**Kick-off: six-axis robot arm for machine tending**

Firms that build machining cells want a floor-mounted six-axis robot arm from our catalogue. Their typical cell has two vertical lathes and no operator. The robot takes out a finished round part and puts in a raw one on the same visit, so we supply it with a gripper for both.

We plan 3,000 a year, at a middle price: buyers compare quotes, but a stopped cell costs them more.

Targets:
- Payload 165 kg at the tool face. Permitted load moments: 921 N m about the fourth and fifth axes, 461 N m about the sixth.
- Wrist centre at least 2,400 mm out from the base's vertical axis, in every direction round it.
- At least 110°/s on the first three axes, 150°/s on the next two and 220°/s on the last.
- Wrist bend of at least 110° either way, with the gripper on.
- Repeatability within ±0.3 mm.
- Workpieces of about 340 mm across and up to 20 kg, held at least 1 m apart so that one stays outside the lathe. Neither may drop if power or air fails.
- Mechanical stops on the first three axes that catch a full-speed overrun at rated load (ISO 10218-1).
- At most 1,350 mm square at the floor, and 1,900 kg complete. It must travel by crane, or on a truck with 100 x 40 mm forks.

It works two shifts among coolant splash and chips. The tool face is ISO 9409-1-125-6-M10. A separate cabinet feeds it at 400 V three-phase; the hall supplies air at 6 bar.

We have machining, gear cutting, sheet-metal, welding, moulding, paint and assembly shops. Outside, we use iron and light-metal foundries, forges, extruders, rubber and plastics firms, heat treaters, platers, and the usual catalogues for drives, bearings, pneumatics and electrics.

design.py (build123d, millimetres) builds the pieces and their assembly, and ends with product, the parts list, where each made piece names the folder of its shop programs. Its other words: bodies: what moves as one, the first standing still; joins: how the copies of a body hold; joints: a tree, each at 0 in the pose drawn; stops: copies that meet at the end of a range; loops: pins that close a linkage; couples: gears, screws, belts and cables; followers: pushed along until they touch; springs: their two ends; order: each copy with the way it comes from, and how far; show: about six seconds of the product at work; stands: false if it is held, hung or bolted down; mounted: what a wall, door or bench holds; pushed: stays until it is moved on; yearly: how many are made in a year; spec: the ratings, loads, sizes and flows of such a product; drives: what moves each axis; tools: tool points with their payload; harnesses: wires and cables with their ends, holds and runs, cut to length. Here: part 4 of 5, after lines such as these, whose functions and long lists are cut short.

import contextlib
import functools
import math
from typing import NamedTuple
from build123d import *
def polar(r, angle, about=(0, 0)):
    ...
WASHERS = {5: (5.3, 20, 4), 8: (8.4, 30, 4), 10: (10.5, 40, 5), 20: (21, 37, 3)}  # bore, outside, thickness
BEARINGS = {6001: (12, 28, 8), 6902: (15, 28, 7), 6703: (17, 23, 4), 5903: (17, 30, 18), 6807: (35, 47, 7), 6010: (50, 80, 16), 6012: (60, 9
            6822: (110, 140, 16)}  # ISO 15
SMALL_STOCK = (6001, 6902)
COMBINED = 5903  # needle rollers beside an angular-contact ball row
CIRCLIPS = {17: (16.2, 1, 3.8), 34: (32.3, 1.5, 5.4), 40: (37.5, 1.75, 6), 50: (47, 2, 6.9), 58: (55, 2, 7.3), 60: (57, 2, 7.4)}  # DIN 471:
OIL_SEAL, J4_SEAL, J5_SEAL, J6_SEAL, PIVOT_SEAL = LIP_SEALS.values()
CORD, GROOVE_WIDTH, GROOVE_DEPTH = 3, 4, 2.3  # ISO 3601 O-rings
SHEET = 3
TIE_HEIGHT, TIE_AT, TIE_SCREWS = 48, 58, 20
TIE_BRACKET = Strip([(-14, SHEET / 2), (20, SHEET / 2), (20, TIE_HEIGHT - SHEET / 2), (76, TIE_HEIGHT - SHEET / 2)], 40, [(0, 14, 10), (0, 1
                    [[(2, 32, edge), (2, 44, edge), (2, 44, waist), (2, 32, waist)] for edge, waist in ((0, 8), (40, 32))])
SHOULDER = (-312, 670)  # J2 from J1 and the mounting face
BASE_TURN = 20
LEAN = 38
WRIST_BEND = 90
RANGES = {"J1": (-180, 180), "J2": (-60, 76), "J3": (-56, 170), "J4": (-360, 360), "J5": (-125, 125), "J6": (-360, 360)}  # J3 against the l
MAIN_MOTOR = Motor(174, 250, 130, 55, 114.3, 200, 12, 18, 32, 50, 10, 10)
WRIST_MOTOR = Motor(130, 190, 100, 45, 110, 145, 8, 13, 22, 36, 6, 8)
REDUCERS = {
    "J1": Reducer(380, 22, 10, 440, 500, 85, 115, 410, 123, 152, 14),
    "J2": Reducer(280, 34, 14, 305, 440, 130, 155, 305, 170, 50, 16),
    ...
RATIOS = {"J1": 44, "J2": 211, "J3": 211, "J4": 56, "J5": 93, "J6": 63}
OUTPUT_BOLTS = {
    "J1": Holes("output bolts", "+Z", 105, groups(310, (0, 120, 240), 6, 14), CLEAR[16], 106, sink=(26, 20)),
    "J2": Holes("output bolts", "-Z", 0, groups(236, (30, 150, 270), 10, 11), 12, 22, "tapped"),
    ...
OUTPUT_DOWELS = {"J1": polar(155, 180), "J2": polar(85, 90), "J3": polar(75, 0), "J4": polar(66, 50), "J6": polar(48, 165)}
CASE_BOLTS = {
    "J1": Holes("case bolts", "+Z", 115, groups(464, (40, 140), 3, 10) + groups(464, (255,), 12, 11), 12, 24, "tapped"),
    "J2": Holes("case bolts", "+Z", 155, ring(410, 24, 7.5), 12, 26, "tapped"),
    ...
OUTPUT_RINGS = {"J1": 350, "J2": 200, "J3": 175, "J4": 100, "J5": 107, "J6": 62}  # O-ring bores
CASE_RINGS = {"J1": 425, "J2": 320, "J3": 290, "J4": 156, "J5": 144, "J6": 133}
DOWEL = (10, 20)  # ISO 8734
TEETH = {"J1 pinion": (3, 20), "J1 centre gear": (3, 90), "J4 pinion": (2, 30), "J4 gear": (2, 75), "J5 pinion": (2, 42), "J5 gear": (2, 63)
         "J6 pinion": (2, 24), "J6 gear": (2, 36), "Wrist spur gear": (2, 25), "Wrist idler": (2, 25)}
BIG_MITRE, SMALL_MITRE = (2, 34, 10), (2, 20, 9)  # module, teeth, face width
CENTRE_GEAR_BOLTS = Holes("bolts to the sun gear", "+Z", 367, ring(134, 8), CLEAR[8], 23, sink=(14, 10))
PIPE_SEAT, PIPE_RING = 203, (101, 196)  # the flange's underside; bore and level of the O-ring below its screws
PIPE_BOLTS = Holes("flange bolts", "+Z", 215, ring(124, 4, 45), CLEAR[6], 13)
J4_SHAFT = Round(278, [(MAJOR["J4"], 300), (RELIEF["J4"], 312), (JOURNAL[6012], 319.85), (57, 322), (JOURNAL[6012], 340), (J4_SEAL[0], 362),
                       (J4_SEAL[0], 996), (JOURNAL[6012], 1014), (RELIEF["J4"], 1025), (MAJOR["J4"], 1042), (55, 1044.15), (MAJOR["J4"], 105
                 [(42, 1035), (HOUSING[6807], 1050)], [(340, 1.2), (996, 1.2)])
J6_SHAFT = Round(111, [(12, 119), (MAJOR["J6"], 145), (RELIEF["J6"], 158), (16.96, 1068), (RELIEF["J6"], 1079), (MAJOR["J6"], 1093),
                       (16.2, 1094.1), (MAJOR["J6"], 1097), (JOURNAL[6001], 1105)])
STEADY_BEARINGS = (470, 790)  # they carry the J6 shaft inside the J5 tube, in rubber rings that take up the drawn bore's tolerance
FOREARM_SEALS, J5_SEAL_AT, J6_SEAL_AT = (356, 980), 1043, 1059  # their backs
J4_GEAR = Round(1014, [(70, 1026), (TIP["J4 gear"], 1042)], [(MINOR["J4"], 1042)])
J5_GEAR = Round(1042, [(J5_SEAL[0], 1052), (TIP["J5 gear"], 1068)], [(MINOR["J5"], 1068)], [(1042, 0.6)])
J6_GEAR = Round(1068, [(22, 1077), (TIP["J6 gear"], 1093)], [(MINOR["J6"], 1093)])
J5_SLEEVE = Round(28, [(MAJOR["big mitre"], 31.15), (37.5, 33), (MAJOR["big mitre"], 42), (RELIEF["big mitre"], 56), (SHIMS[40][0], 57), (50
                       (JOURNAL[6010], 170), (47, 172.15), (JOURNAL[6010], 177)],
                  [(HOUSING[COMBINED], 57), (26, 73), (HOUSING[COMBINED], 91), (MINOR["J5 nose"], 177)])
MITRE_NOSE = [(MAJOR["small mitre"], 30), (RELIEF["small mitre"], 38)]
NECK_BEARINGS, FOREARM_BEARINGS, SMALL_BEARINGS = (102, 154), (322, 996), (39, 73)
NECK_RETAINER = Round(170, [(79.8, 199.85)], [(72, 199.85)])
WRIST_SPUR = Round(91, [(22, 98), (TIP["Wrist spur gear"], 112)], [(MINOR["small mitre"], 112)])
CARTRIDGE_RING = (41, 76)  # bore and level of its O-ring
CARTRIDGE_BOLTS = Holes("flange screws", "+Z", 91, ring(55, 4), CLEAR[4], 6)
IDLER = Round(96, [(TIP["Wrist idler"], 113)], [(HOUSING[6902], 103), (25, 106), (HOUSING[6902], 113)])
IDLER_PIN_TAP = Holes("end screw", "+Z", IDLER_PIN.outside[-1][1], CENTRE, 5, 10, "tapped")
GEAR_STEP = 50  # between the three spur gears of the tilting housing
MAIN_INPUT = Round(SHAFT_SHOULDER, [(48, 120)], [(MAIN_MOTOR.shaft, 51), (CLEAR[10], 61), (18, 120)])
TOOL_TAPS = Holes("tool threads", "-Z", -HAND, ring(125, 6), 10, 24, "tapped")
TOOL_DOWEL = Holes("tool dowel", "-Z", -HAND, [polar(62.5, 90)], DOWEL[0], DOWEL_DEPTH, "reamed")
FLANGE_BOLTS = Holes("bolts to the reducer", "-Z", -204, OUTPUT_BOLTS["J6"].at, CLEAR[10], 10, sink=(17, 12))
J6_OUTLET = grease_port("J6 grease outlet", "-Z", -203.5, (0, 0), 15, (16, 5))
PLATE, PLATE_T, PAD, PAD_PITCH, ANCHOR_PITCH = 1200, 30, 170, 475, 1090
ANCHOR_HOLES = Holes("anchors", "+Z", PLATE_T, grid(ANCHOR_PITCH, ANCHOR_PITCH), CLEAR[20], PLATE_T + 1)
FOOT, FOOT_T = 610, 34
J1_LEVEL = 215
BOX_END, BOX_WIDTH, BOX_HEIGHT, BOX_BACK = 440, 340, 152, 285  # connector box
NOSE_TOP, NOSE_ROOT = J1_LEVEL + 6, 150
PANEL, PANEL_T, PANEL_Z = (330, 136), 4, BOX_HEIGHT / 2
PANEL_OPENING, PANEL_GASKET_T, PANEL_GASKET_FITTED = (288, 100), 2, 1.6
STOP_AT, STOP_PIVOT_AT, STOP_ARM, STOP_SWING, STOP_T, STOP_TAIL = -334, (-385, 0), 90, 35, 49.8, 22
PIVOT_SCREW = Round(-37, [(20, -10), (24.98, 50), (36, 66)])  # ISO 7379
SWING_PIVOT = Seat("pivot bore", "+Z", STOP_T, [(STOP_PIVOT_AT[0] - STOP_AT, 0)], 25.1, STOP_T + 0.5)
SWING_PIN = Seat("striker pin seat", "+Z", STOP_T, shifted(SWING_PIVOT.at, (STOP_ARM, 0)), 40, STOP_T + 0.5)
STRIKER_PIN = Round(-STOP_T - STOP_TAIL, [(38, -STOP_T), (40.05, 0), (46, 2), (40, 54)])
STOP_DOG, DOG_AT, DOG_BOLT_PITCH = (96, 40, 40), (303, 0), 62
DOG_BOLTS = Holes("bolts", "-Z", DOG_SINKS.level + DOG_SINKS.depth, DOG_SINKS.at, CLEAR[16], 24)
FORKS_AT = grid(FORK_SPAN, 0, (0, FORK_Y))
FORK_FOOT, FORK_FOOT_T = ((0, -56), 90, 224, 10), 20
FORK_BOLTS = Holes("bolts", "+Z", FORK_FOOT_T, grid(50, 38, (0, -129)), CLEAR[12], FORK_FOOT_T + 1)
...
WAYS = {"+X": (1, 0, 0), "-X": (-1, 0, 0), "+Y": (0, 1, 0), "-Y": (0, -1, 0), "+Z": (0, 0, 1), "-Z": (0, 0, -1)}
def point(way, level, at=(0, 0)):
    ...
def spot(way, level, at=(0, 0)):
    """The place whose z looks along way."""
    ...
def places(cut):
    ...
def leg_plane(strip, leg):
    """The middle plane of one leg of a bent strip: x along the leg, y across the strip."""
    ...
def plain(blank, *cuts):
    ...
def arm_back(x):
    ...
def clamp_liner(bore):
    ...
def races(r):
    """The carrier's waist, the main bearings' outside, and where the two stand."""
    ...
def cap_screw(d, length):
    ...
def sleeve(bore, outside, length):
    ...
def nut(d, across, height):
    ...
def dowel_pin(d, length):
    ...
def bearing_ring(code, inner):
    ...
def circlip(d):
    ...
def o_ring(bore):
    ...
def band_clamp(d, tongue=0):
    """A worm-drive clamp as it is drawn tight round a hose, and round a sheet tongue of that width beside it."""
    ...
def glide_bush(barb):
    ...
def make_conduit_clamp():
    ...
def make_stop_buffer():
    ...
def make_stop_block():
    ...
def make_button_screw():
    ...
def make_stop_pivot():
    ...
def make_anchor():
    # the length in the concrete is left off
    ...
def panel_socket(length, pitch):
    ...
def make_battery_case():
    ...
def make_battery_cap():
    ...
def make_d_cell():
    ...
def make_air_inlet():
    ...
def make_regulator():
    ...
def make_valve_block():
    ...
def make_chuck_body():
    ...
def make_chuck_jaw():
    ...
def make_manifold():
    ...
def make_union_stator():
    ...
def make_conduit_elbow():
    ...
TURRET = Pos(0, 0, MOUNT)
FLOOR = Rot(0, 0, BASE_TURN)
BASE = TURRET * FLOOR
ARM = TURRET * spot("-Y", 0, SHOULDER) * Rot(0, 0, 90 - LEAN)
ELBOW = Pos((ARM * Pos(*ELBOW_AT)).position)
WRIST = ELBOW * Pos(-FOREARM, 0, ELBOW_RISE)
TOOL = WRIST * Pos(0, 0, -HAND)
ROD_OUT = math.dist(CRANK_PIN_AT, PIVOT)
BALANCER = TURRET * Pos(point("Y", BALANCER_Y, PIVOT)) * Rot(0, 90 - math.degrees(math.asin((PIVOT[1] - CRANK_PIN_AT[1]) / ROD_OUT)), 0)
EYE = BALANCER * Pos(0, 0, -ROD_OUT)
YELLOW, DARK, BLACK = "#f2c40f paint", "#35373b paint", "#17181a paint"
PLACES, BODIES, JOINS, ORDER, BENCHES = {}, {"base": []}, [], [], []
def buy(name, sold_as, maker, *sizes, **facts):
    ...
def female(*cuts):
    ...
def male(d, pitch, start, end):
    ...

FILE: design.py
buy("Stop buffer", "polyurethane stop buffer 50 x 20 with M10 stud, 90 Shore A", make_stop_buffer, material="rubber", finish="#d9ab1c plastic", grams=90,
    threads=male(10, 1.5, 0, -BUFFER[3]))
buy("Stop block", "polyurethane block buffer 100 x 65 x 60 on a steel plate, 90 Shore A", make_stop_block, material="polyurethane", finish="#d9ab1c plastic", grams=640)
buy("Button screw", "ISO7380 M6x12", make_button_screw, finish="zinc steel")
buy("Stop pivot", "shoulder screw ISO 7379 25 x 60, M20", make_stop_pivot, material="steel", finish="blackened steel", grams=410, threads=male(20, 2.5, -10, PIVOT_SCREW.start))
buy("Anchor", "chemical floor anchor M20 with nut and washer", make_anchor, material="steel", finish="zinc steel", grams=260)
buy("Rod nut", "hexagon nut ISO 8673 M33x2", nut, *ROD_NUT, material="steel", finish="blackened steel", grams=270,
    threads=[{**male(33, 2, 0, ROD_NUT[2])[0], "male": False}])
for name, bore, grams in (("Clamp liner", LINER_BORE, 80), ("Base clamp liner", J1_LINER_BORE, 60)):
    buy(name, f"slit rubber insert for a hose clamp, {bore} bore", clamp_liner, bore, material="rubber", finish="black rubber", grams=grams)
buy("Pipe liner", "slit rubber sleeve {} x {} x {}".format(*PIPE_LINER), sleeve, *PIPE_LINER, material="rubber", finish="black rubber", grams=21)
buy("Pipe clamp", "worm-drive hose clip DIN 3017, 50 to 70 x 12", band_clamp, PIPE_LINER[1], TONGUE_WAIST[1] - TONGUE_WAIST[0],
    material="stainless steel", finish="stainless steel", grams=30, flexible=True)
for name, d in (("Hose clip", GLIDE_BUSH[1]), ("Cuff clip", CUFF_D)):
    buy(name, "worm-drive hose clip DIN 3017, 32 to 50 x 12", band_clamp, d,
        material="stainless steel", finish="stainless steel", grams=25)
buy("Glide bush", "bell-mouth snap bush for a 46 mm hole, 39 bore", glide_bush, 0.4, material="nylon", finish="white plastic", grams=9)
buy("Glide sleeve", "bell-mouth flanged sleeve for a 46 mm hole, 39 bore", glide_bush, 0, material="nylon", finish="white plastic", grams=9)
buy("Conduit clamp", "two-part ribbed pipe clamp DIN 3015 for 29 mm, with cover plate", make_conduit_clamp, material="PP", finish="black plastic", grams=90)
buy("Nut M6", "ISO4032 M6", nut, 6, 10, 5.2)
buy("Earth nut", "ISO4032 M6", nut, 6, 10, 5.2)
buy("Power socket", "modular heavy-duty bulkhead socket, size 24B, 690 V, six modules: three 4-pole 40 A, two 6-pole 16 A, one 12-pole 10 A", panel_socket,
    *SOCKETS["Power socket"][1:], material="aluminium", finish="grey paint", grams=380)
buy("Panel socket", "heavy-duty bulkhead socket, size 16B, 72-pole, 250 V 10 A, with shielding frame and screen clamps", panel_socket,
    *SOCKETS["Panel socket"][1:], material="aluminium", finish="grey paint", grams=320)
HOLDER = "panel battery case for four D cells, with spring contacts and 0.5 A fuse"
buy("Battery contact", HOLDER, dowel_pin, *CELL_CONTACT, material="spring steel", finish="nickel", grams=2)
buy("Battery case", HOLDER, make_battery_case, material="ABS", finish="black plastic", grams=170, threads=female(BATTERY_CAP_TAPS))
HOLDER_CAP = "cap with spring contacts for a four-cell battery case"
buy("Cap contact", HOLDER_CAP, dowel_pin, *CELL_CONTACT, material="spring steel", finish="nickel", grams=2)
buy("Battery cap", HOLDER_CAP, make_battery_cap, material="ABS", finish="black plastic", grams=35)
buy("D cell", "alkaline D cell 1.5 V", make_d_cell, material="steel", finish="zinc steel", grams=140)
buy("Air inlet", "push-in bulkhead union for 12 mm hose, M20x1", make_air_inlet, material="brass", finish="nickel", grams=60, threads=male(20, 1, 0, -16))
buy("Inlet nut", "bulkhead lock nut M20x1", nut, *INLET_NUT, material="brass", finish="nickel", grams=9,
    threads=[{**male(20, 1, 0, INLET_NUT[2])[0], "male": False}])
buy("Regulator", "air filter regulator G1/4 with gauge and bracket", make_regulator, material="aluminium", finish="aluminium", grams=380)
buy("Valve block", "two 5/2 double-solenoid valves 24 V 2 W, detented, on a manifold with conduit port and sensor terminals", make_valve_block,
    material="aluminium", finish="aluminium", grams=520)
buy("Manifold", "air manifold block with four face-sealed ports and sensor terminals", make_manifold, material="aluminium", finish="aluminium", grams=780)
UNION = "ring-type rotary union for a 160 tool flange, four air ways 10 bar, six-way slip ring 24 V 2 A, with swivel conduit elbow"
buy("Union rotor", UNION, plain, UNION_ROTOR, UNION_TAPS, material="aluminium", finish=BLACK, grams=550, threads=female(UNION_TAPS))
buy("Union stator", UNION, make_union_stator, material="aluminium", finish=BLACK, grams=650, threads=female(UNION_ARM_TAP, UNION_THREAD))
buy("Conduit elbow", UNION, make_conduit_elbow, material="aluminium", finish="aluminium", grams=120,
    threads=[thread | {"male": True} for thread in female(UNION_THREAD)])
CHUCK = "three-jaw gripper with air cylinder, 90 bore, 8 mm a jaw, 1600 N, with grip-keeping spring and open and closed switches"
buy("Chuck body", CHUCK, make_chuck_body, material="aluminium", finish="aluminium", grams=5200, threads=female(CHUCK_SCREWS))
buy("Chuck jaw", CHUCK, make_chuck_jaw, material="steel", finish="ground steel", grams=240, threads=female(JAW_TAPS))


# ================================================================ putting it together
UP, DOWN, NEAR, FAR, FRONT, REAR = (WAYS[way] for way in ("+Z", "-Z", "-Y", "+Y", "-X", "+X"))


def at(frame, x=0, y=0, z=0):
    return [round(v, 3) for v in (frame * Pos(x, y, z)).position]


def toward(frame, x=0, y=0, z=1):
    return [round(v, 6) for v in ((frame * Pos(x, y, z)).position - frame.position).normalized()]


def along(frame, z, turn=0):
    return frame * Pos(0, 0, z) * Rot(0, 0, turn)


def copy(name, body, place):
    PLACES.setdefault(name, []).append(place)
    BODIES.setdefault(body, []).append(f"{name}-{len(PLACES[name])}")
    return BODIES[body][-1]


def step(copies, way=None, travel=0, then=None):
    """then is a second move on the way out."""
    way_in = {"path": [[travel * v for v in way], list(then)]} if then else {"from": list(way), "travel": travel} if way else {}
    (BENCHES[-1] if BENCHES else ORDER).append({"put": copies, **way_in})


def put(name, body, place, way=None, travel=0, **joined):
    """Fits one copy; press=, weld= name what it is joined to."""
    new = copy(name, body, place)
    step([new], way, travel)
    JOINS.extend([new, other, kind] for kind, others in joined.items() for other in others)
    return new


@contextlib.contextmanager
def bench(name, way, travel, then=None):
    """What is put inside this block is built aside and fitted as one."""
    BENCHES.append([])
    yield
    ORDER.append({"group": name, "steps": BENCHES.pop()})
    step(["@" + name], way, travel, then)


def screw_of(d, length):
    """Class 12.9, put in with threadlocker."""
    return buy(f"Screw M{d}x{length}", f"ISO4762 M{d}x{length}", cap_screw, d, length, finish="blackened steel")


def screws(d, length, body, where, travel=0, then=None):
    step([copy(screw_of(d, length), body, place) for place in where], toward(where[0]), travel or length + 5, then)


def bolt(d, length, body, frame, holes, grip=0, travel=0):
    """Screws in the holes of a piece, their heads grip above them."""
    screws(d, length, body, [along(frame * place, grip) for place in places(holes)], travel)


def washered(d, length, body, where, then=None):
    bore, outside, thick = WASHERS[d]
    sold_as = f"ISO7089 M{d}" if outside < 2 * d else f"shaft end washer M{d}, {outside} x {thick}, zinc steel"
    name = buy(f"Washer M{d}", sold_as, sleeve, *WASHERS[d], material="steel", finish="zinc steel")
    step([copy(name, body, place) for place in where], toward(where[0]), 70, then)
    screws(d, length, body, [along(place, thick) for place in where], then=then)


def dowel(body, place, host, d=DOWEL[0], length=DOWEL[1], sunk=DOWEL[1] / 2):
    name = buy(f"Dowel {d}x{length}", f"hardened dowel pin {d} m6 x {length}, steel, ISO 8734", dowel_pin, d + 0.015, length,
               material="hardened steel", finish="ground steel")
    return put(name, body, along(place, -sunk), toward(place), length, press=[host])

def ring_of(bore):
    return buy(f"O ring {bore}", f"ORING {bore}x{CORD}", o_ring, bore, material="rubber NBR", finish="black rubber")


def seal(bore, body, face):
    """An O-ring in the groove of a face."""
    put(ring_of(bore), body, along(face, -GROOVE_DEPTH / 2), toward(face), 130)


def bearing(code, place, shaft, housing, way, travel, tight):
    """Both rings of a ball bearing; shaft and housing are (body, copy), and tight lists the seats that hold their ring."""
    sold_as = f"BEARING {code}" if code in SMALL_STOCK else "deep-groove ball bearing {}, {} x {} x {}".format(code, *BEARINGS[code])
    if code == COMBINED:
        sold_as = "combined needle and angular-contact ball bearing NKIA{}, {} x {} x {}".format(code, *BEARINGS[code])
    rings = []
    for side, (body, seat) in (("inner", shaft), ("outer", housing)):
        name = buy(f"Bearing {code} {side} ring", sold_as, bearing_ring, code, side == "inner", material="bearing steel", finish="ground steel")
        rings.append(copy(name, body, place))
        if side in tight:
            JOINS.append([rings[-1], seat, "press"])
    step(rings, way, travel)


def clip(d, body, place, way, **joined):
    groove, thick, _ = CIRCLIPS[d]
    name = buy(f"Circlip {d}", f"shaft circlip DIN 471 {d} x {thick}", circlip, d, material="spring steel", finish="blackened steel", flexible=True)
    put(name, body, place, way, 50, **joined)


def strap(name, body, place, *gripped):
    """A hose clip: its band is opened, laid round and drawn tight."""
    new = copy(name, body, place)
    (BENCHES[-1] if BENCHES else ORDER).append({"put": [new], "in_place": "opened"})
    JOINS.extend([new, other, "clamp"] for other in gripped)


def shelved(name, frame, holes, length):
    """Bolted through the conduit bracket's shelf."""
    put(name, "forearm", frame, UP, 20)
    bolt(6, length, "forearm", frame, holes)
    step([copy("Nut M6", "forearm", frame * spot("-Z", -CONDUIT_BRACKET.thick, place)) for place in holes.at], DOWN, 20)


def screw_in(name, body, frame, *taps):
    """A nipple, plug or buffer in each of these threads."""
    for place in (frame * place for holes in taps for place in places(holes)):
        put(name, body, place, toward(place), 20)


def plugged(host, body, mouths):
    """A plug in each hole by which a casting was held on the mill"""
    for mouth in mouths:
        put("Hole plug", body, mouth, toward(mouth), 12, press=[host])


def zero_plate(body, host, flat, way, proud):
    """Dowelled and screwed to its pad; the gauge pin's bush stands proud of it by so much."""
    face = WRIST * places(flat)[0]
    frame, out = Location(Plane(face.position, x_dir=way, z_dir=toward(face))), toward(face)
    for place in ZERO_DOWELS.at:
        dowel(body, frame * Pos(*place), host, ZERO_DOWELS.d, 2 * ZERO_PLATE_T, ZERO_PLATE_T)
    with bench(f"zero plate on the {body}", out, 20):
        plate = put("Zero plate", body, frame)
        put("Zero bush", body, frame * Pos(ZERO_REACH, 0, ZERO_PLATE_T + proud - ZERO_BUSH[2]), out, 25, press=[plate])
    bolt(5, 12, body, frame, ZERO_SCREWS)


def fit_reducer(joint, frame, case, carrier, sun=None):
    """The first steps of a reducer's bench: the unit and its O-rings. The last three words are bodies."""
    r = REDUCERS[joint]
    parts = [copy(f"{joint} reducer case", case, frame), copy(f"{joint} reducer carrier", carrier, frame)]
    parts += [copy(f"{joint} reducer main bearing", case, along(frame, z)) for z in races(r)[2]]
    if sun:
        parts.append(copy(f"{joint} reducer input gear", sun, along(frame, 0, PHASE.get(sun, 0))))
    step(parts)
    seal(CASE_RINGS[joint], case, along(frame, r.flange_to))
    seal(OUTPUT_RINGS[joint], carrier, frame * spot("-Z", 0))


MOTORS, TIE_FRAMES = {}, []


def tie_bracket(body, frame, taps, tongue):
    first, second = (place.position for place in places(taps))
    TIE_FRAMES.append(along(frame * Location(Plane((first + second) / 2, x_dir=tongue, z_dir=Vector(tongue).cross(Vector(WAYS[taps.way])))), -TIE_BRACKET.width / 2))
    put("Tie bracket", body, TIE_FRAMES[-1], WAYS[taps.way], 420)
    bolt(8, 14, body, frame, taps, SHEET, 420)


def fit_motor(joint, size, body, seat, sockets, taps):
    """A motor with its pinion or input gear; seat looks along the shaft, and sockets is the turn of the case."""
    m, rotor = {"Main": MAIN_MOTOR, "Wrist": WRIST_MOTOR}[size], f"{joint} rotor"
    frame, shaft = along(seat, 0, sockets), along(seat, 0, PHASE.get(rotor, 0))
    with bench(f"{joint} motor", toward(seat, z=-1), 130):
        parts = [copy(f"{size} motor {part}", body, frame) for part in ("case", "stator", "brake", "encoder", "cap")]
        MOTORS[joint] = (parts[0], parts[1], copy(f"{size} motor rotor", rotor, shaft), frame, m)
        step(parts + [MOTORS[joint][2]])
        seal(round(m.pilot) + 5, body, frame)
        if f"{joint} pinion" in TEETH:
            put(f"{joint} pinion", rotor, shaft, toward(seat), m.shaft_length)
            washered(m.draw_bolt, 25, rotor, [along(shaft, m.shaft_length + 1)])
        else:
            put(f"{joint} reducer input gear", rotor, shaft, toward(seat), m.shaft_length)
            screws(m.draw_bolt, 30, rotor, [along(shaft, MAIN_INPUT.inside[1][1])])
    screws(m.bolt, {"J4": 25, "J5": 25, "J6": 22}.get(joint, 35), body, [along(place, m.flange) for place in taps])


def meshing(phase, direction, wheel, pinion):
    """The turn of a gear that stands in that direction from a wheel and meshes with it."""
    z1, z2 = TEETH[wheel][1], TEETH[pinion][1]
    return direction + 180 + 180 / z2 + (direction - phase) * z1 / z2


PHASE = {f"{j} rotor": -meshing(0, angle, f"{j} gear", f"{j} pinion") for j, angle in MOTOR_ANGLES.items()}
PHASE["J1 rotor"] = -meshing(0, 90, "J1 centre gear", "J1 pinion")
PHASE["J5 input"] = 180 / BIG_MITRE[1]
PHASE["upper cross shaft"] = 180 / SMALL_MITRE[1]
PHASE["idler"] = meshing(PHASE["upper cross shaft"], 270, "Wrist spur gear", "Wrist idler")
PHASE["lower cross shaft"] = meshing(PHASE["idler"], 270, "Wrist idler", "Wrist spur gear")
PHASE["J6 input"] = 180 / SMALL_MITRE[1] + PHASE["lower cross shaft"]

# ---- base and J1; the robot is built on a stand that leaves the base's underside open
put("Base", "base", BASE)
BAR = BASE * spot("+X", EARTH_BAR_TAPS.level)
put("Earth bar", "base", BAR, toward(BAR), 180)
bolt(6, 20, "base", BASE, EARTH_BAR_TAPS, EARTH_BAR[2], 180)
screw_in("Taper plug", "base", BASE, J1_OUTLET, FIXTURE_PLUGS)
with bench("pipe", UP, 40):
    put("Cable pipe", "base", BASE)
    put(ring_of(PIPE_RING[0]), "base", along(BASE, PIPE_RING[1]), DOWN, 15)
    put("Pipe bush", "base", BASE, DOWN, 50, press=["Cable pipe-1"])
bolt(6, 20, "base", BASE, PIPE_BOLTS)
J1 = along(BASE, J1_LEVEL)
with bench("J1 reducer", UP, 220):
    fit_reducer("J1", J1, "turret", "base", "J1 input")
    dowel("base", J1 * spot("-Z", 0, OUTPUT_DOWELS["J1"]), "J1 reducer carrier-1")
PLACES["J1 reducer case"] = PLACES["J1 reducer input gear"] = [along(TURRET, J1_LEVEL)]
bolt(16, 130, "base", J1, OUTPUT_BOLTS["J1"])
put("J1 centre gear", "J1 input", TURRET, UP, 90)
bolt(8, 35, "J1 input", TURRET, CENTRE_GEAR_BOLTS)
bearing(6822, along(TURRET, GEAR_ROOM_TOP), ("J1 input", "J1 centre gear-1"), ("turret", "Turret-1"), UP, 60, ["inner"])
STOP = BASE * Pos(STOP_AT, 0, NOSE_TOP)
STOP_PIVOT = STOP * Pos(*SWING_PIVOT.at[0])
with bench("swing stop", UP, 30):
    put("Swing stop", "swing stop", STOP)
    put("Striker pin", "swing stop", STOP * places(SWING_PIN)[0], UP, 80, press=["Swing stop-1"])
    STRIKER = put("Striker sleeve", "swing stop", along(STOP * places(SWING_PIN)[0], STRIKER_PIN.outside[2][1]), UP, 60, press=["Striker pin-1"])
put("Stop pivot", "base", STOP_PIVOT, UP, 100)
for n, place in enumerate(FORKS_AT, 1):
    FORK = BASE * Pos(*place, NOSE_TOP)
    with bench(f"fork pocket {n}", UP, 30):
        foot = put("Fork foot", "base", FORK)
        put("Fork pocket", "base", along(FORK, FORK_FOOT_T), UP, 20, weld=[foot])  # 5 mm fillets, MAG
    bolt(12, 40, "base", FORK, FORK_BOLTS)
with bench("turret", UP, 140):  # lowered on two guide pins in the case bolts' threads, which centre it before the seal meets the pipe
    plugged(put("Turret", "turret", TURRET), "turret", [TURRET * spot("+Z", DISC_TOP - 5, place) for place in TURRET_FIXTURE.at])
    put("Oil seal", "turret", TURRET * spot("-Z", GEAR_ROOM_TOP + 30), DOWN, 90, press=["Turret-1"])
    DOG = TURRET * Pos(*DOG_AT, DOG_TAPS.level)
    put("Stop dog", "turret", DOG, DOWN, 30)
    bolt(16, 45, "turret", DOG, DOG_BOLTS)
    tie_bracket("turret", TURRET, TURRET_TIE_TAPS[0], FAR)
bolt(12, 50, "turret", TURRET, TURRET_BOLTS)
screw_in("Grease nipple", "turret", TURRET, J1_GREASE)

# ---- J2, lower arm and J3
for taps in J2_BUFFER_TAPS:
    BLOCK = TURRET * taps.frame * spot(taps.way, taps.level, STOP_BLOCK_AT)
    put("Stop block", "turret", BLOCK, toward(BLOCK), 20)
    bolt(10, 20, "turret", BLOCK, STOP_BLOCK_BOLTS, travel=80)
J2 = ARM * spot("-Z", J2_OUTPUT)
with bench("lower arm", NEAR, 25, then=(-400, 0, 300)):
    plugged(put("Lower arm", "lower arm", ARM), "lower arm", [ARM * spot("-Z", arm_back(x), (x, y)) for x, y in ARM_FIXTURE[0].at])
    screw_in("Grease plug", "lower arm", ARM, *ARM_OUTLETS)
    with bench("rod eye", toward(ARM, 0, -1, 0), 120):
        put("Rod eye", "balancer rod", EYE)
        for way, level in (("+Y", 9.5), ("-Y", -9.5)):  # lips outward
            put("Needle bearing", "balancer rod", EYE * spot(way, level), WAYS[way], 30, press=["Rod eye-1"])
    PIN = ARM * Pos(*CRANK_AT, ARM_PAD)
    put("Crank pin", "lower arm", PIN, NEAR, 170)
    bolt(8, 16, "lower arm", PIN, PIN_BOLTS)
    screw_in("Grease nipple", "lower arm", PIN, CRANK_NIPPLE)
    with bench("J2 reducer", FAR, 230):
        fit_reducer("J2", J2, "turret", "lower arm")
        dowel("lower arm", J2 * spot("-Z", 0, OUTPUT_DOWELS["J2"]), "J2 reducer carrier-1")
    bolt(12, 55, "lower arm", ARM, J2_ARM_BOLTS)
PLACES["J2 reducer case"] = [TURRET * spot("+Y", -J2_OUTPUT, SHOULDER)]
bolt(12, 55, "turret", TURRET, J2_CASE_BOLTS, travel=300)
screw_in("Grease nipple", "turret", TURRET, J2_GREASE)
tie_bracket("turret", TURRET, TURRET_TIE_TAPS[1], REAR)
fit_motor("J1", "Main", "turret", TURRET * spot("-Z", J1_MOTOR_LEVEL, J1_MOTOR_AT), 180, [TURRET * p for p in places(TURRET_MOTOR_TAPS["J1"])])
fit_motor("J2", "Main", "turret", TURRET * spot("-Y", J2_MOTOR_FACE, SHOULDER), 0, [TURRET * p for p in places(TURRET_MOTOR_TAPS["J2"])])
J3 = ARM * spot("-Z", J3_OUTPUT, ELBOW_AT)
SHAFTS = WRIST * spot("+X", 0)
with bench("elbow", FAR, 40):
    plugged(put("Elbow casing", "forearm", ELBOW), "forearm", [ELBOW * place for place in places(CASING_FIXTURE)])
    with bench("J3 reducer", NEAR, 40):
        fit_reducer("J3", J3, "forearm", "lower arm")
        dowel("lower arm", J3 * spot("-Z", 0, OUTPUT_DOWELS["J3"]), "J3 reducer carrier-1")
    PLACES["J3 reducer case"] = [ELBOW * spot("+Y", -J3_OUTPUT)]
    bolt(12, 50, "forearm", ELBOW, J3_CASE_BOLTS)
    screw_in("Stop buffer", "forearm", ELBOW, *J3_BUFFER_TAPS)
    screw_in("Grease nipple", "forearm", ELBOW, J3_GREASE, GEARBOX_INLET)
    screw_in("Grease plug", "forearm", ELBOW, GEARBOX_OUTLET)
bolt(12, 55, "lower arm", ARM, J3_ARM_BOLTS)
fit_motor("J3", "Main", "forearm", ELBOW * spot("-Y", J3_MOTOR_FACE), 180, [ELBOW * p for p in places(CASING_MOTOR_TAPS["J3"])])

# ---- forearm with its three shafts, wrist motors and J4
seal(FOREARM_RING.bore, "forearm", ELBOW * places(FOREARM_RING)[0])
dowel("forearm", ELBOW * places(CASING_DOWEL)[0], "Elbow casing-1")
with bench("forearm", FRONT, 140):
    put("Forearm", "forearm", WRIST)
    screw_in("Grease nipple", "forearm", WRIST, J4_GREASE)
    put("J4 drive shaft", "J4 shaft", SHAFTS, REAR, 760)
    for way, back, level in zip(("-X", "+X"), FOREARM_SEALS, FOREARM_BEARINGS):  # each bearing is pressed by both rings at once
        put("J4 shaft seal", "forearm", WRIST * spot(way, back), WAYS[way], 110, press=["Forearm-1"])
        bearing(6012, along(SHAFTS, level), ("J4 shaft", "J4 drive shaft-1"), ("forearm", "Forearm-1"), WAYS[way], 100, ["inner", "outer"])
    clip(60, "J4 shaft", along(SHAFTS, FOREARM_BEARINGS[0] - CIRCLIPS[60][1]), FRONT)
    put("J4 gear", "J4 shaft", SHAFTS, REAR, 40)
    clip(58, "J4 shaft", along(SHAFTS, J4_GEAR.outside[-1][1]), REAR)
    put("J5 drive shaft", "J5 shaft", SHAFTS, REAR, 910)
    bearing(6807, along(SHAFTS, J4_SHAFT.inside[0][1]), ("J5 shaft", "J5 drive shaft-1"), ("J4 shaft", "J4 drive shaft-1"), REAR, 50, ["inner", "outer"])
    put("J5 shaft seal", "J4 shaft", along(SHAFTS, J5_SEAL_AT), REAR, 40, press=["J4 drive shaft-1"])
    put("J5 gear", "J5 shaft", SHAFTS, REAR, 40)
    clip(34, "J5 shaft", along(SHAFTS, J5_GEAR.outside[-1][1]), REAR)
    with bench("inner shaft", REAR, 970):
        put("J6 drive shaft", "J6 shaft", SHAFTS)
        for n, level in enumerate(STEADY_BEARINGS, 1):
            bearing(6703, along(SHAFTS, level), ("J6 shaft", "J6 drive shaft-1"), ("J5 shaft", f"Steady ring-{n}"), REAR, 650, ["outer"])
            JOINS.append([f"Bearing 6703 inner ring-{n}", "J6 drive shaft-1", "glue"])  # retaining compound
            put("Steady ring", "J5 shaft", along(SHAFTS, level), REAR, 650, press=["J5 drive shaft-1"])
    put("J6 shaft seal", "J5 shaft", along(SHAFTS, J6_SEAL_AT), REAR, 55, press=["J5 drive shaft-1"])
    put("J6 gear", "J6 shaft", SHAFTS, REAR, 45)
    clip(17, "J6 shaft", along(SHAFTS, J6_GEAR.outside[-1][1]), REAR)
    bearing(6001, along(SHAFTS, J6_SHAFT.outside[-2][1]), ("J6 shaft", "J6 drive shaft-1"), ("forearm", "Elbow casing-1"), REAR, 20, ["inner"])
bolt(10, 35, "forearm", WRIST, FOREARM_BOLTS)
for j, sockets in (("J6", 270), ("J5", 0), ("J4", 0)):
    fit_motor(j, "Wrist", "forearm", ELBOW * spot("-X", MOTOR_PLATE, MOTORS_AT[j]), sockets, [ELBOW * p for p in places(CASING_MOTOR_TAPS[j])])
J4 = along(SHAFTS, J4_OUTPUT)
with bench("J4 reducer", FRONT, 190):
    fit_reducer("J4", J4, "forearm", "wrist", "J4 shaft")
    dowel("wrist", J4 * spot("-Z", 0, OUTPUT_DOWELS["J4"]), "J4 reducer carrier-1")
bolt(8, 30, "forearm", J4, CASE_BOLTS["J4"])


# ---- wrist
def small_mitre(body, frame):
    put("Shim 17", body, along(frame, MITRE_NOSE[-1][1]), toward(frame, z=-1), 30)
    put("Small mitre gear", body, frame, toward(frame, z=-1), 30)
    washered(5, 10, body, [frame * spot("-Z", 19)])


def big_mitre(body, frame, shaft):
    """The two shims always add up to 2 mm: shifting tenths from one to the other moves the gear 0.7 either way, and the circlip still fits."""
    put("Shim 40", body, along(frame, J5_SLEEVE.outside[3][1]), toward(frame, z=-1), 40)
    put("Big mitre gear", body, frame, toward(frame, z=-1), 40)
    put("Shim 40", body, along(frame, J5_SLEEVE.outside[1][1]), toward(frame, z=-1), 40)
    clip(40, body, along(frame, J5_SLEEVE.outside[1][1] - CIRCLIPS[40][1]), toward(frame, z=-1), snap=[shaft])


def small_bearings(frame, shaft, housing):
    """Two combined bearings, back to back on the shoulders of a sleeve, with their spacer and shaft."""
    bearing(COMBINED, along(frame, SMALL_BEARINGS[0]), shaft, housing, toward(frame, z=-1), 30, ["outer"])
    put("Shaft spacer", shaft[0], frame, toward(frame), 140)
    bearing(COMBINED, along(frame, SMALL_BEARINGS[1]), shaft, housing, toward(frame), 110, ["outer"])
    put(shaft[1].rpartition("-")[0], shaft[0], frame, toward(frame), 170)
    small_mitre(shaft[0], frame)


with bench("wrist housing", FRONT, 110):
    put("Wrist housing", "wrist", WRIST)
    put("J5 support bearing", "wrist", WRIST * spot("+Y", HEAD_Y[0] + PIVOT_SEAL[2]), NEAR, 30, press=["Wrist housing-1"])
    put("J5 pivot seal", "wrist", WRIST * spot("+Y", HEAD_Y[0]), NEAR, 20, press=["Wrist housing-1"])
    with bench("wrist input", REAR, 190):
        put("J5 wrist shaft", "J5 shaft", SHAFTS)
        big_mitre("J5 shaft", SHAFTS, "J5 wrist shaft-1")
        small_bearings(SHAFTS, ("J6 shaft", "J6 wrist shaft-1"), ("J5 shaft", "J5 wrist shaft-1"))
        bearing(6010, along(SHAFTS, NECK_BEARINGS[0]), ("J5 shaft", "J5 wrist shaft-1"), ("wrist", "Wrist housing-1"), REAR, 100, ["inner", "outer"])
        put("Neck spacer", "J5 shaft", SHAFTS, REAR, 80)
        bearing(6010, along(SHAFTS, NECK_BEARINGS[1]), ("J5 shaft", "J5 wrist shaft-1"), ("wrist", "Wrist housing-1"), REAR, 40, ["inner", "outer"])
        clip(50, "J5 shaft", along(SHAFTS, NECK_RETAINER.start), REAR)
    put("Neck retainer", "wrist", SHAFTS, REAR, 50)
    screw_in("Grease plug", "wrist", WRIST, WRIST_GREASE)
for place, (y, z) in zip(places(WRIST_BOLTS), WRIST_BOLTS.at):  # they come in beside the neck
    ORDER.append({"put": [copy(screw_of(8, 45), "wrist", WRIST * place)], "path": [[-50, 0, 0], [0, 1.5 * y, 1.5 * z]]})
put("Tilting housing", "hand", WRIST, DOWN, 170)
with bench("J5 reducer", FAR, 80):
    J5 = WRIST * spot("+Y", HEAD_Y[1])
    fit_reducer("J5", J5, "hand", "wrist", "J5 input")
    big_mitre("J5 input", along(J5, -HEAD_Y[1], PHASE["J5 input"]), "J5 reducer input gear-1")
bolt(8, 70, "wrist", J5, OUTPUT_BOLTS["J5"])
bolt(8, 25, "hand", J5, CASE_BOLTS["J5"])
ROUND_SIDE = along(J5, REDUCERS["J5"].flange_to)
put("Round cover", "hand", ROUND_SIDE, FAR, 30)
bolt(5, 16, "hand", ROUND_SIDE, ROUND_COVER_BOLTS)
screw_in("Grease nipple", "hand", ROUND_SIDE, J5_GREASE)
CROSS = {body: WRIST * spot("-Y", 0, (0, z)) for body, z in (("upper cross shaft", 0), ("lower cross shaft", CROSS_Z))}
for n, (body, frame) in enumerate(CROSS.items(), 1):
    with bench(body, NEAR, 120):
        put("Bearing cartridge", "hand", frame)
        put(ring_of(CARTRIDGE_RING[0]), "hand", along(frame, CARTRIDGE_RING[1]), FAR, 40)
        small_bearings(along(frame, 0, PHASE[body]), (body, f"Cross shaft-{n}"), ("hand", f"Bearing cartridge-{n}"))
    bolt(4, 12, "hand", frame, CARTRIDGE_BOLTS)
IDLER_AT = WRIST * spot("-Y", 0, (0, -GEAR_STEP))
put("Idler pin", "hand", IDLER_AT, NEAR, 60, press=["Tilting housing-1"])
with bench("idler", NEAR, 60):
    put("Wrist idler", "idler", along(IDLER_AT, 0, PHASE["idler"]))
    for level, way in ((IDLER.start, FAR), (IDLER.inside[1][1], NEAR)):
        bearing(6902, along(IDLER_AT, level), ("hand", "Idler pin-1"), ("idler", "Wrist idler-1"), way, 20, ["outer"])
washered(5, 10, "hand", [along(IDLER_AT, IDLER_PIN_TAP.level)])
for body, frame in CROSS.items():
    put("Wrist spur gear", body, along(frame, 0, PHASE[body]), NEAR, 40)
    washered(5, 10, body, [along(frame, WRIST_SPUR.outside[-1][1])])
put("Side gasket", "hand", WRIST * spot("-Y", SIDE_ARM_Y[0]), NEAR, 20)
SIDE = WRIST * spot("-Y", SIDE_ARM_Y[0] - GASKET_FITTED)
put("Side cover", "hand", SIDE, NEAR, 20)
bolt(6, 14, "hand", WRIST, SIDE_COVER_TAPS, GASKET_FITTED + SIDE_COVER_T)
screw_in("Grease plug", "hand", SIDE, SIDE_COVER_PLUG)
screw_in("Grease nipple", "hand", WRIST, J6_GREASE)
J6 = along(WRIST, J6_OUTPUT)
with bench("J6 reducer", DOWN, 50):
    fit_reducer("J6", J6, "hand", "flange", "J6 input")
    dowel("flange", J6 * spot("-Z", 0, OUTPUT_DOWELS["J6"]), "J6 reducer carrier-1")
    small_mitre("J6 input", along(WRIST, CROSS_Z, PHASE["J6 input"]) * spot("-Z", 0))
bolt(8, 50, "hand", J6, CASE_BOLTS["J6"])
put("Tool flange", "flange", WRIST, DOWN, 30)

bolt(10, 25, "flange", WRIST, FLANGE_BOLTS)
screw_in("Grease plug", "flange", WRIST, J6_OUTLET)
zero_plate("forearm", "Forearm-1", J4_ZERO_PAD, FRONT, 0)
# J6's zero is set before the tool goes on, with a like plate on the dowel holes of the torque arm's pad.

# ---- air and harness: it is laid while the base is open underneath and at the back, and before the balancer covers the pipe
put("Turret cable bracket", "turret", TURRET * spot("+X", -174, (CHEEK_PAD_Y, 0)), FRONT, 400)
bolt(8, 14, "turret", TURRET, BRACKET_TAPS, SHEET)
put("Elbow cable bracket", "forearm", ELBOW * spot("+X", ELBOW_BRACKET_X, (ELBOW_BRACKET_TAPS.level, 0)), NEAR, 40)
bolt(8, 16, "forearm", ELBOW, ELBOW_BRACKET_TAPS, ELBOW_BRACKET.thick)
REGULATOR = ELBOW * spot("-X", REGULATOR_TAPS.level, REGULATOR_AT)
put("Regulator", "forearm", REGULATOR, FRONT, 20)
bolt(6, 14, "forearm", ELBOW, REGULATOR_TAPS, 4, 80)
SHELF_FOOT = ELBOW * Pos(point("Y", VALVE_TAPS.level, VALVE_TAPS.at[0])) * Rot(0, -90, 0) * Pos(-SHELF_EDGE, 0, -SHELF_EDGE)
VALVE, CONDUIT_ROOT = (SHELF_FOOT * Pos(*CONDUIT_BRACKET.line[1]) * Pos(CONDUIT_BRACKET.thick / 2, *place) * Rot(0, 90, VALVE_TURN)
                       for place in (VALVE_AT, CONDUIT_CLAMP_AT))
put("Conduit bracket", "forearm", SHELF_FOOT, FAR, 20)
bolt(8, 14, "forearm", ELBOW, VALVE_TAPS, CONDUIT_BRACKET.thick)
shelved("Valve block", VALVE, VALVE_BOLTS, 20)
BACK = BASE * spot("+X", BOX_END + PANEL_GASKET_FITTED + PANEL_T)
put("Panel gasket", "base", BASE * spot("+X", BOX_END), toward(BACK), 20)
PIPE_CLAMP = TURRET * Pos(PIPE_TIE[0] - (SHEET + PIPE_LINER[1]) / 2, PIPE_BRACKET_Y - sum(TONGUE_WAIST) / 2, PIPE_TIE[1])
with bench("pipe clamp", UP, 70, then=(400, -130, 180)):  # tightened on the harness above the pipe, and lowered into it
    put("Pipe bracket", "turret", TURRET * spot("-Y", PIPE_BRACKET_Y))
    put("Pipe liner", "turret", along(PIPE_CLAMP, -PIPE_LINER[2] / 2), FRONT, 20)
    strap("Pipe clamp", "turret", PIPE_CLAMP, "Pipe bracket-1", "Pipe liner-1")
bolt(8, 14, "turret", TURRET, PIPE_BRACKET_TAPS, SHEET)
BATTERY = BACK * Pos(*BATTERY_AT)
with bench("panel", toward(BACK), 80):
    put("Connector panel", "base", along(BACK, -PANEL_T))
    for name, (place, *_) in SOCKETS.items():
        put(name, "base", BACK * Pos(*place) * Rot(0, 0, 90), toward(BACK), 20)
    contacts = [copy("Battery contact", "base", BATTERY * Pos(*p, 5 - D_CELL[1] - CELL_CONTACT[1])) for p in CELLS_AT]
    step([copy("Battery case", "base", BATTERY), *contacts], toward(BACK), 70)
    bolt(4, 10, "base", along(BACK, -PANEL_T), PANEL_THREADS, 5)
    put("Air inlet", "base", BACK * Pos(*AIR_INLET), toward(BACK), 20)
    put("Inlet nut", "base", BACK * spot("-Z", -PANEL_T, AIR_INLET), toward(BACK, z=-1), 25)
    screws(6, 20, "base", [BACK * Pos(*EARTH_STUD)])  # on bare metal; the earth wire's ring lies between its two nuts
    for level in (0, 6.4):
        put("Earth nut", "base", BACK * spot("-Z", -PANEL_T - level, EARTH_STUD), toward(BACK, z=-1), 25)
bolt(6, 14, "base", BASE, PANEL_TAPS, PANEL_GASKET_FITTED + PANEL_T)
step([copy("D cell", "base", BATTERY * spot("+Z" if x * y > 0 else "-Z", 5 - D_CELL[1] / 2, (x, y))) for x, y in CELLS_AT], toward(BACK), 70)
step([copy("Battery cap", "base", along(BATTERY, 5)), *[copy("Cap contact", "base", BATTERY * Pos(*p, 5)) for p in CELLS_AT]], toward(BACK), 20)
bolt(4, 16, "base", BATTERY, BATTERY_CAP_TAPS, 5)
CLAMP_FRAMES = [ARM * Pos(*place, ARM_PAD) * Rot(0, 0, turn) * spot("+X", 0) for place, turn in CLAMPS]
for n, frame in enumerate(CLAMP_FRAMES, 1):
    with bench(f"clamp {n}", NEAR, 30):
        put("Cable clamp", "lower arm", along(frame, -CABLE_CLAMP.width / 2))
        put("Clamp liner", "lower arm", frame * Pos(0, CLAMP_INSIDE[1] / 2), FAR, 70, clamp=[f"Cable clamp-{n}"])
bolt(8, 14, "lower arm", ARM, CLAMP_TAPS, SHEET)
put("Cable plate", "lower arm", along(ARM, COVER_LEVEL), NEAR, 20)
bolt(8, 14, "lower arm", ARM, COVER_TAPS, SHEET)
BASE_CLAMP = BASE * Pos(*BASE_CLAMP_AT, BASE_CLAMP_TAPS.level) * Rot(0, 0, BASE_CLAMP_TURN) * Rot(-90, 0, 0)
with bench("base clamp", DOWN, 140):
    saddle = put("Cable clamp", "base", along(BASE_CLAMP, -CABLE_CLAMP.width / 2))
    put("Base clamp liner", "base", BASE_CLAMP * Pos(0, CLAMP_INSIDE[1] / 2), UP, 70, clamp=[saddle])
bolt(8, 14, "base", BASE, BASE_CLAMP_TAPS, SHEET, 140)
BOTTOM = BASE * places(BOTTOM_RING)[0]
seal(BOTTOM_RING.bore, "base", BOTTOM)
put("Bottom cover", "base", BOTTOM, DOWN, 20)
step([copy("Button screw", "base", along(BASE * place, SHEET)) for place in places(BOTTOM_TAPS)], DOWN, 20)

# ---- balancer, closed in a press; the rod's nut and its thread in the eye take threadlocker
# Four long M12 jacking bolts in the shell's end hold the disc forward, so the rod is free: a key in its socket screws it into the eye.
# They come out when the trunnion pins are in, and the cap covers their threads.
with bench("balancer", toward(BALANCER), 640):
    put("Balancer front plate", "balancer", BALANCER)
    with bench("rod guide", toward(BALANCER, z=-1), 120):
        put("Rod guide", "balancer", BALANCER)
        for level, side in ((GUIDE.inside[0][1], -1), (GUIDE.inside[2][1], 1)):
            put("Rod bush", "balancer", along(BALANCER, level), toward(BALANCER, z=side), 45, press=["Rod guide-1"])
        put("Rod wiper", "balancer", BALANCER * spot("-Z", GUIDE.inside[0][1]), toward(BALANCER, z=-1), 20, press=["Rod guide-1"])
    bolt(6, 16, "balancer", BALANCER, GUIDE_BOLTS)
    put("Balancer rod", "balancer rod", EYE, toward(EYE, z=-1), 480)
    for name, (plate, _) in SPRING_ENDS.items():
        put(name, "balancer", along(BALANCER, plate), toward(BALANCER), 450)
    put("Spring guide", "balancer rod", EYE * spot("-Z", ROD_LENGTH + DISC_SEATS[2]), toward(EYE), SLEEVE_LENGTH + 60)
    put("Spring disc", "balancer rod", along(EYE, ROD_LENGTH), toward(EYE), 80)
    put("Rod nut", "balancer rod", along(EYE, ROD_LENGTH + SPRING_DISC.outside[-1][1]), toward(EYE), 40)
    put("Balancer shell", "balancer", BALANCER, toward(BALANCER), 450)
    bolt(12, 45, "balancer", BALANCER, FRONT_PLATE_BOLTS)
    for way, side in (("+Y", 1), ("-Y", -1)):
        put("Trunnion bearing", "balancer", BALANCER * spot(way, side * (WASHER_SEAT - 20.5)), WAYS[way], 30, press=["Balancer shell-1"])
        put("Thrust washer", "balancer", BALANCER * spot(way, side * WASHER_SEAT), WAYS[way], 20, glue=["Balancer shell-1"])
LOCK = EYE * spot(EYE_LOCK.way, EYE_TAP.d / 2, EYE_LOCK.at[0])
ORDER.append({"put": [copy(name, "balancer rod", LOCK) for name in ("Eye lock screw", "Lock screw tip")],  # down past the rod, and in from below
              "path": [[25 * v for v in toward(LOCK)], [15, -100, 0], [0, 0, 250]]})
for way, level in zip(("-Y", "+Y"), TRUNNION_SEATS):
    PIN = TURRET * spot(way, level, PIVOT)
    put("Trunnion pin", "turret", PIN, WAYS[way], 80)
    bolt(8, 16, "turret", PIN, PIN_BOLTS)
    screw_in("Grease nipple", "turret", PIN, TRUNNION_NIPPLE)
put("Balancer cap", "balancer", along(BALANCER, SHELL_REAR), toward(BALANCER), 20)
bolt(8, 16, "balancer", BALANCER, CAP_TAPS, REAR_CAP[1])

# ---- conduit guides
POSTS = [WRIST * Pos(FOREARM_PADS[0][0] + 6, 0, FOREARM_PADS[0][1]), ELBOW * Pos(REAR_POST_X - 8, 0, POST_PAD) * Rot(0, 0, 180)]
for frame in POSTS:
    post = put("Hose post", "forearm", frame, UP, 20)
    bolt(8, 22, "forearm", frame, POST_CUTS[1])
    put("Glide bush", "forearm", frame * spot("+X", 0, (0, POST_EYE)), toward(frame, 1, 0, 0), 30, snap=[post])
HOSE_ARM_AT = POSTS[0] * spot("-Y", HOSE_ARM.width / 2, (0, POST[2]))
put("Hose arm", "forearm", HOSE_ARM_AT, UP, 20)
bolt(8, 20, "forearm", POSTS[0], POST_CUTS[2], HOSE_ARM.thick)
CONDUIT_EYE = HOSE_ARM_AT * Location(leg_plane(HOSE_ARM, 2)) * Pos(HOSE_EYE, HOSE_ARM.width / 2)
# The arm lies between the sleeve's flange and the clip.
put("Glide sleeve", "forearm", CONDUIT_EYE * spot("-Z", POST[0] - HOSE_ARM.thick / 2), toward(CONDUIT_EYE, z=-1), 25, press=["Hose arm-1"])
put("Hose clip", "forearm", along(CONDUIT_EYE, (HOSE_ARM.thick + BAND[0]) / 2, -90), toward(CONDUIT_EYE), 22, clamp=["Glide sleeve-1"])

# ---- gripper
CHUCKS = {side: TOOL * Rot(0, 0, turn) * Pos(-CHUCK_X, 0, CHUCK_LEVEL) for side, turn in (("front", 0), ("rear", 180))}
JAWS = {f"{side} jaw {k + 1}": along(frame, 0, 120 * k) for side, frame in CHUCKS.items() for k in range(3)}
with bench("beam", DOWN, 30):
    put("Beam top", "flange", along(TOOL, -BEAM_TOP[2]))
    for level in (BEAM_SIDE_T - BEAM_WIDTH / 2, BEAM_WIDTH / 2):
        put("Beam side", "flange", TOOL * spot("-Y", level), DOWN, 20, weld=["Beam top-1"])
    for side, frame in CHUCKS.items():
        half, sides = frame * Pos(CHUCK_X, 0, -CHUCK_LEVEL) * Rot(0, 0, 180) * spot("-Y", BEAM_END[1] / 2), ["Beam side-1", "Beam side-2"]
        lid = put("Beam lid", "flange", half, DOWN, 90, weld=["Beam top-1", *sides])
        bottom = put("Beam bottom", "flange", half, DOWN, 90, weld=["Beam top-1", lid, *sides])
        put("Chuck plate", "flange", frame, DOWN, 40, weld=[bottom, *sides])
    for side, frame in CHUCKS.items():
        step([copy("Chuck body", "flange", frame)] + [copy("Chuck jaw", jaw, place) for jaw, place in JAWS.items() if side in jaw], DOWN, 40)
        bolt(10, 25, "flange", frame, CHUCK_SCREWS, BEAM_END[2])
    dowel("flange", TOOL * Pos(*TOOL_DOWEL.at[0]), "Beam top-1")
    put("Centring plug", "flange", TOOL, UP, 20, press=["Beam top-1"])
    step([copy("Union rotor", "flange", TOOL), copy("Union stator", "hand", TOOL), copy("Conduit elbow", "hand", TOOL)], UP, 30)
    bolt(5, 20, "flange", TOOL, UNION_TAPS, BEAM_TOP[2], 100)
bolt(10, 30, "flange", WRIST, TOOL_TAPS, BEAM_TOP[2])
TAB = TOOL * UNION_ARM_TAP.frame
put("Torque arm", "hand", TAB * spot("-Y", TORQUE_ARM.width / 2), toward(TAB, 1, 0, 0), 20)
bolt(5, 8, "hand", WRIST, J6_ZERO_HOLES[0], SHEET)
bolt(5, 10, "hand", TOOL, UNION_ARM_TAP, SHEET)
put("Manifold", "flange", TOOL, NEAR, 30)
bolt(6, 16, "flange", TOOL, MANIFOLD_BOLTS)
CUFF = TOOL * Location(Plane(CONDUIT_ELBOW[2], x_dir=NEAR, z_dir=Vector(CONDUIT_ELBOW[2]) - Vector(CONDUIT_ELBOW[1])))
put("Cuff clip", "hand", along(CUFF, -7), toward(CUFF), 18, clamp=["Conduit elbow-1"])
shelved("Conduit clamp", CONDUIT_ROOT, CONDUIT_CLAMP_BOLTS, 75)
for jaw, place in JAWS.items():
    put("Finger", jaw, along(place, JAW_TAPS.level), DOWN, 20)
    bolt(8, 35, jaw, along(place, JAW_TAPS.level), FINGER_BOLTS)

# ---- on site, the finished robot is lowered onto its floor plate
with bench("floor plate", DOWN, 30):
    put("Floor plate", "base", FLOOR)
    for k in range(4):
        put("Floor pad", "base", FLOOR * Rot(0, 0, 90 * k) * Pos(PAD_PITCH / 2, PAD_PITCH / 2, PLATE_T), UP, 40, weld=["Floor plate-1"])
for place, (x, y) in zip(places(FOOT_BOLTS), FOOT_BOLTS.at):  # they come in under the turret
    washered(20, 60, "base", [BASE * place], then=at(FLOOR, math.copysign(FOOT, x), math.copysign(FOOT, y)))
step([copy("Anchor", "base", FLOOR * place) for place in places(ANCHOR_HOLES)], UP, 40)


# ================================================================ motion
def hinge(name, on, moves, frame, axis, posed=None, **words):
    span = {"range": [end - posed for end in RANGES[name]]} if name in RANGES else {}
    return {"name": name, "type": "hinge", "on": on, "moves": moves, "at": at(frame), "axis": list(axis), **span, **words}


def spinner(body, on, frame):
    return hinge(body, on, body, frame, toward(frame))


def rod_out(angle):
    return math.dist(polar(CRANK, angle, SHOULDER), PIVOT) - ROD_OUT


# The ranges are the bare arm's. This long gripper meets the hose arm and the forearm before J4 and J5 end, so a program must keep within less
JOINTS = [
    hinge("J1", "base", "turret", along(J1, 60), UP, -BASE_TURN),
    hinge("J2", "turret", "lower arm", along(J2, 80), NEAR, -LEAN),
    hinge("J3", "lower arm", "forearm", along(J3, 70), FAR, -LEAN),
    hinge("J4", "forearm", "wrist", along(J4, 40), FRONT, 0),
    hinge("J5", "wrist", "hand", along(J5, 30), FAR, -WRIST_BEND),
    hinge("J6", "hand", "flange", along(J6, 35), DOWN, 0),
    hinge("swing stop", "base", "swing stop", along(STOP_PIVOT, STOP_T / 2), UP, range=[-STOP_SWING, STOP_SWING]),
    hinge("balancer", "turret", "balancer", BALANCER, FAR),
    {"name": "balancer rod", "type": "slide", "on": "balancer", "moves": "balancer rod", "at": at(BALANCER, z=-300), "axis": toward(BALANCER, z=-1),
     "range": [rod_out(0) - 1, rod_out(RANGES["J2"][1]) + 1]},
    spinner("J1 input", "turret", along(TURRET, GEAR_ROOM_TOP + 8)),
    spinner("J4 shaft", "forearm", along(SHAFTS, FOREARM_BEARINGS[1] + 9)),
    spinner("J5 shaft", "wrist", along(SHAFTS, NECK_BEARINGS[0] + 8)),
    spinner("J6 shaft", "forearm", along(SHAFTS, J6_SHAFT.outside[-1][1] - 4)),
    spinner("J5 input", "hand", along(J5, 40)),
    spinner("J6 input", "hand", along(J6, 40)),
    *[spinner(body, "hand", along(frame, SMALL_BEARINGS[1] + 3)) for body, frame in CROSS.items()],
    spinner("idler", "hand", along(IDLER_AT, IDLER.start + 3)),
    *[spinner(f"{j} rotor", "turret" if j in ("J1", "J2") else "forearm", along(motor[3], -15)) for j, motor in MOTORS.items()],
    *[{"name": jaw, "type": "slide", "on": "flange", "moves": jaw, "at": at(place, 44, 0, 14 - CHUCK_HEIGHT), "axis": toward(place, -1, 0, 0),
       "range": [0, JAW_STROKE]} for jaw, place in JAWS.items()],
]
# The wrist is a differential: the J5 shaft also turns with J4, and the J6 shaft with J4 and J5. Each couple names only its own axis
COUPLES = [
    *[{"follows": body, "drive": j, "ratio": sign * RATIOS[j], "between": [f"{j} reducer input gear-1", f"{j} reducer carrier-1"], "unit": True}
      for j, body, sign in (("J1", "J1 input", -1), ("J2", "J2 rotor", 1), ("J3", "J3 rotor", 1), ("J4", "J4 shaft", -1), ("J5", "J5 input", -1), ("J6", "J6 input", -1))],
    {"follows": "J1 rotor", "drive": "J1 input", "ratio": TEETH["J1 centre gear"][1] / TEETH["J1 pinion"][1], "between": ["J1 pinion-1", "J1 centre gear-1"]},
    {"follows": "J5 shaft", "drive": "J5 input", "ratio": 1 / RATIOS["J5"] - 1, "between": ["Big mitre gear-1", "Big mitre gear-2"]},
    {"follows": "lower cross shaft", "drive": "J6 input", "ratio": 1, "between": ["Small mitre gear-3", "Small mitre gear-4"]},
    {"follows": "idler", "drive": "lower cross shaft", "ratio": -1, "between": ["Wrist idler-1", "Wrist spur gear-2"]},
    {"follows": "upper cross shaft", "drive": "idler", "ratio": -1, "between": ["Wrist spur gear-1", "Wrist idler-1"]},
    {"follows": "J6 shaft", "drive": "upper cross shaft", "ratio": -1, "between": ["Small mitre gear-1", "Small mitre gear-2"]},
    *[{"follows": f"{j} rotor", "drive": f"{j} shaft", "ratio": TEETH[f"{j} gear"][1] / TEETH[f"{j} pinion"][1], "between": [f"{j} pinion-1", f"{j} gear-1"]}
      for j in MOTOR_ANGLES],
]

# rated: the motor's standstill torque through the gearing, less a fifth to a third; peak: what the reducer bears
# The balancer adds up to 5700 N m at J2. The J6 motor turns with J4 as well as with J5
RATINGS = {"J1": (4700, 9800, 110), "J2": (5000, 12000, 110), "J3": (4510, 9000, 110), "J4": (1250, 2500, 150), "J5": (1200, 2400, 150), "J6": (750, 1500, 220)}
DRIVES = [{"joint": j, "by": list(MOTORS[j][1:3]), "rated": rated, "peak": peak, "speed": speed, "brake": True, **{"J5": {"with": "J4"}, "J6": {"with": "J5"}}.get(j, {})}
          for j, (rated, peak, speed) in RATINGS.items()]
DRIVES += [{"joint": jaw, "by": [f"Chuck body-{k // 3 + 1}", f"Chuck jaw-{k + 1}"], "rated": 1600, "peak": 1850, "speed": 40} for k, jaw in enumerate(JAWS)]
SHOW = [
    {"move": {"J1": -35, "J2": 68, "J3": 38, "J5": 30, "J6": 35}, "seconds": 1.5},
    {"move": {jaw: JAW_STROKE for jaw in JAWS}, "seconds": 0.4},
    {"move": {"J1": 10, "J2": 35, "J3": 45, "J5": -10, "J6": -20}, "seconds": 1.2},
    {"move": {"J1": 55, "J2": 55, "J3": 58, "J4": 40, "J5": 25, "J6": -70}, "seconds": 1.3},
    {"move": {jaw: 0 for jaw in JAWS}, "seconds": 0.4},
    {"move": {j: 0 for j in RANGES}, "seconds": 1.5},
]


# ================================================================ wiring
# The air passages inside the bought regulator, valves, union, manifold and grippers are not drawn
# Everything is fed from the controller cabinet, which is left out. Its breaker and fuses guard every rail, and its stop circuit opens
# the servo contactor and drops the brakes. Every cable runs whole from its socket to its plug, with its braid clamped to the socket's
# frame and to the plug's shell. The signal cables' drain wires also have pins of their own, which take them on to the controller cable's screen.
#   400 V three-phase from the six-axis amplifier: power socket, then one screened cable to each motor, with its earth core
#     (J1 to J3 18 A, 45 A peak, on the 40 A contacts 1 to 12; J4 to J6 7 A, 16 A peak, on the 16 A contacts 13 to 24)
#   90 V from the amplifier's brake outputs, 0.4 A a brake: the 10 A contacts 25 to 36, then two cores of each motor's power cable
#   earth: the power socket's frame (37), the earth bar on the base casting, and from there the panel's stud and the signal socket's frame (73)
#   5 V from the axis card, 0.3 A an encoder, and one twisted pair for its data: signal socket, then one screened cable to each motor
#   6 V from the four D cells in the base, which keep the encoders counting: two splices, then each cable's third pair, in twin crimps at the signal socket
#   24 V from the robot outputs, 0.1 A a coil, and to the four jaw switches: signal socket, tool cable, valve block, conduit, the union's slip ring, manifold, grippers
#   air at 6 bar: inlet, regulator, valve block, conduit, rotary union, manifold, grippers; without power the valves stay, and without air the springs grip
def hold(frame, place, way, **how):
    return {**how, "at": at(frame, *place), "along": toward(frame, *way)}


def end(on, by, frame, place, out, **more):
    return {"on": on, "by": by, "at": at(frame, *place), "out": toward(frame, *out), **more}


def led(frame, *points):
    return [at(frame, *p) for p in points]


def tied(n, bundle):
    return hold(TIE_FRAMES[n - 1], (TIE_AT, TIE_HEIGHT + bundle / 2, TIE_BRACKET.width / 2), REAR, tie=f"Tie bracket-{n}")


def sleeved(*via, bore=""):
    return {"via": list(via), "cover": f"grey sleeve {bore}".strip()}


ENDS = {name: end("Connector panel-1", f"heavy-duty {poles}", BACK, (*SOCKETS[socket][0], -12), DOWN, drawn=f"{socket}-1", amps=amps)
        for name, socket, poles, amps in (("power", "Power socket", 37, 40), ("signal", "Panel socket", 73, 10))}
ENDS |= {
    "earth": end("Earth nut-1", "ring M6", BACK, (*EARTH_STUD, -PANEL_T - 5.2), FRONT, row=toward(BACK, z=-1)),
    "battery": end("Battery case-1", "solder", BATTERY, (-20, 0, -D_CELL[1]), DOWN, row=UP, pitch=12),
    "bar": end("Earth bar-1", "screw", BAR, (EARTH_BAR_TAPS.at[0][0], PANEL_Z, EARTH_BAR[2]), UP, row=UP, pitch=16),
    "plus": {"by": "splice", **hold(BASE, (310, 45, 120), (-4, -1, -1))},
    "minus": {"by": "splice", **hold(BASE, (310, 45, 80), (-4, -1, 1))},
    "air": end("Air inlet-1", "fitting", BACK, (*AIR_INLET, -16), DOWN),
    "regulator": end("Regulator-1", "fitting", REGULATOR, (22, 8, 30), REAR),
    "valves": end("Valve block-1", "M12 12", VALVE, (22, -26, 48), REAR),
}
SWITCH_CORES = [("+24V", "brown", 0.05), ("0V tool", "blue", 0.25), ("RI1", "white", 0.01), ("RI2", "green", 0.01), ("RI3", "pink", 0.01), ("RI4", "yellow", 0.01)]
COIL_CORES = [("RO1", "black", 0.1), ("RO2", "grey", 0.1), ("RO3", "red", 0.1), ("RO4", "violet", 0.1)]
DRAIN = ("screen", "bare", 0)
CABLES = [{"kind": "12x0.34 screened robot cable", "d": 10, "from": "signal", "to": "valves",
           "cores": [[net, str(48 + n), str(n), colour, load] for n, (net, colour, load) in enumerate([*SWITCH_CORES, *COIL_CORES, DRAIN], 1)]}]
WIRES = [["PE", "power.37", "bar.1", "6 mm2 flex green-yellow"], ["PE", "bar.2", "earth.1", "6 mm2 flex green-yellow"],
         ["screen>PE", "signal.73", "bar.3", "2.5 mm2 flex green-yellow"],
         ["+6V", "battery.1", "plus.1", "AWG22 red", 0.01], ["0V battery", "battery.2", "minus.1", "AWG22 black", 0.01]]
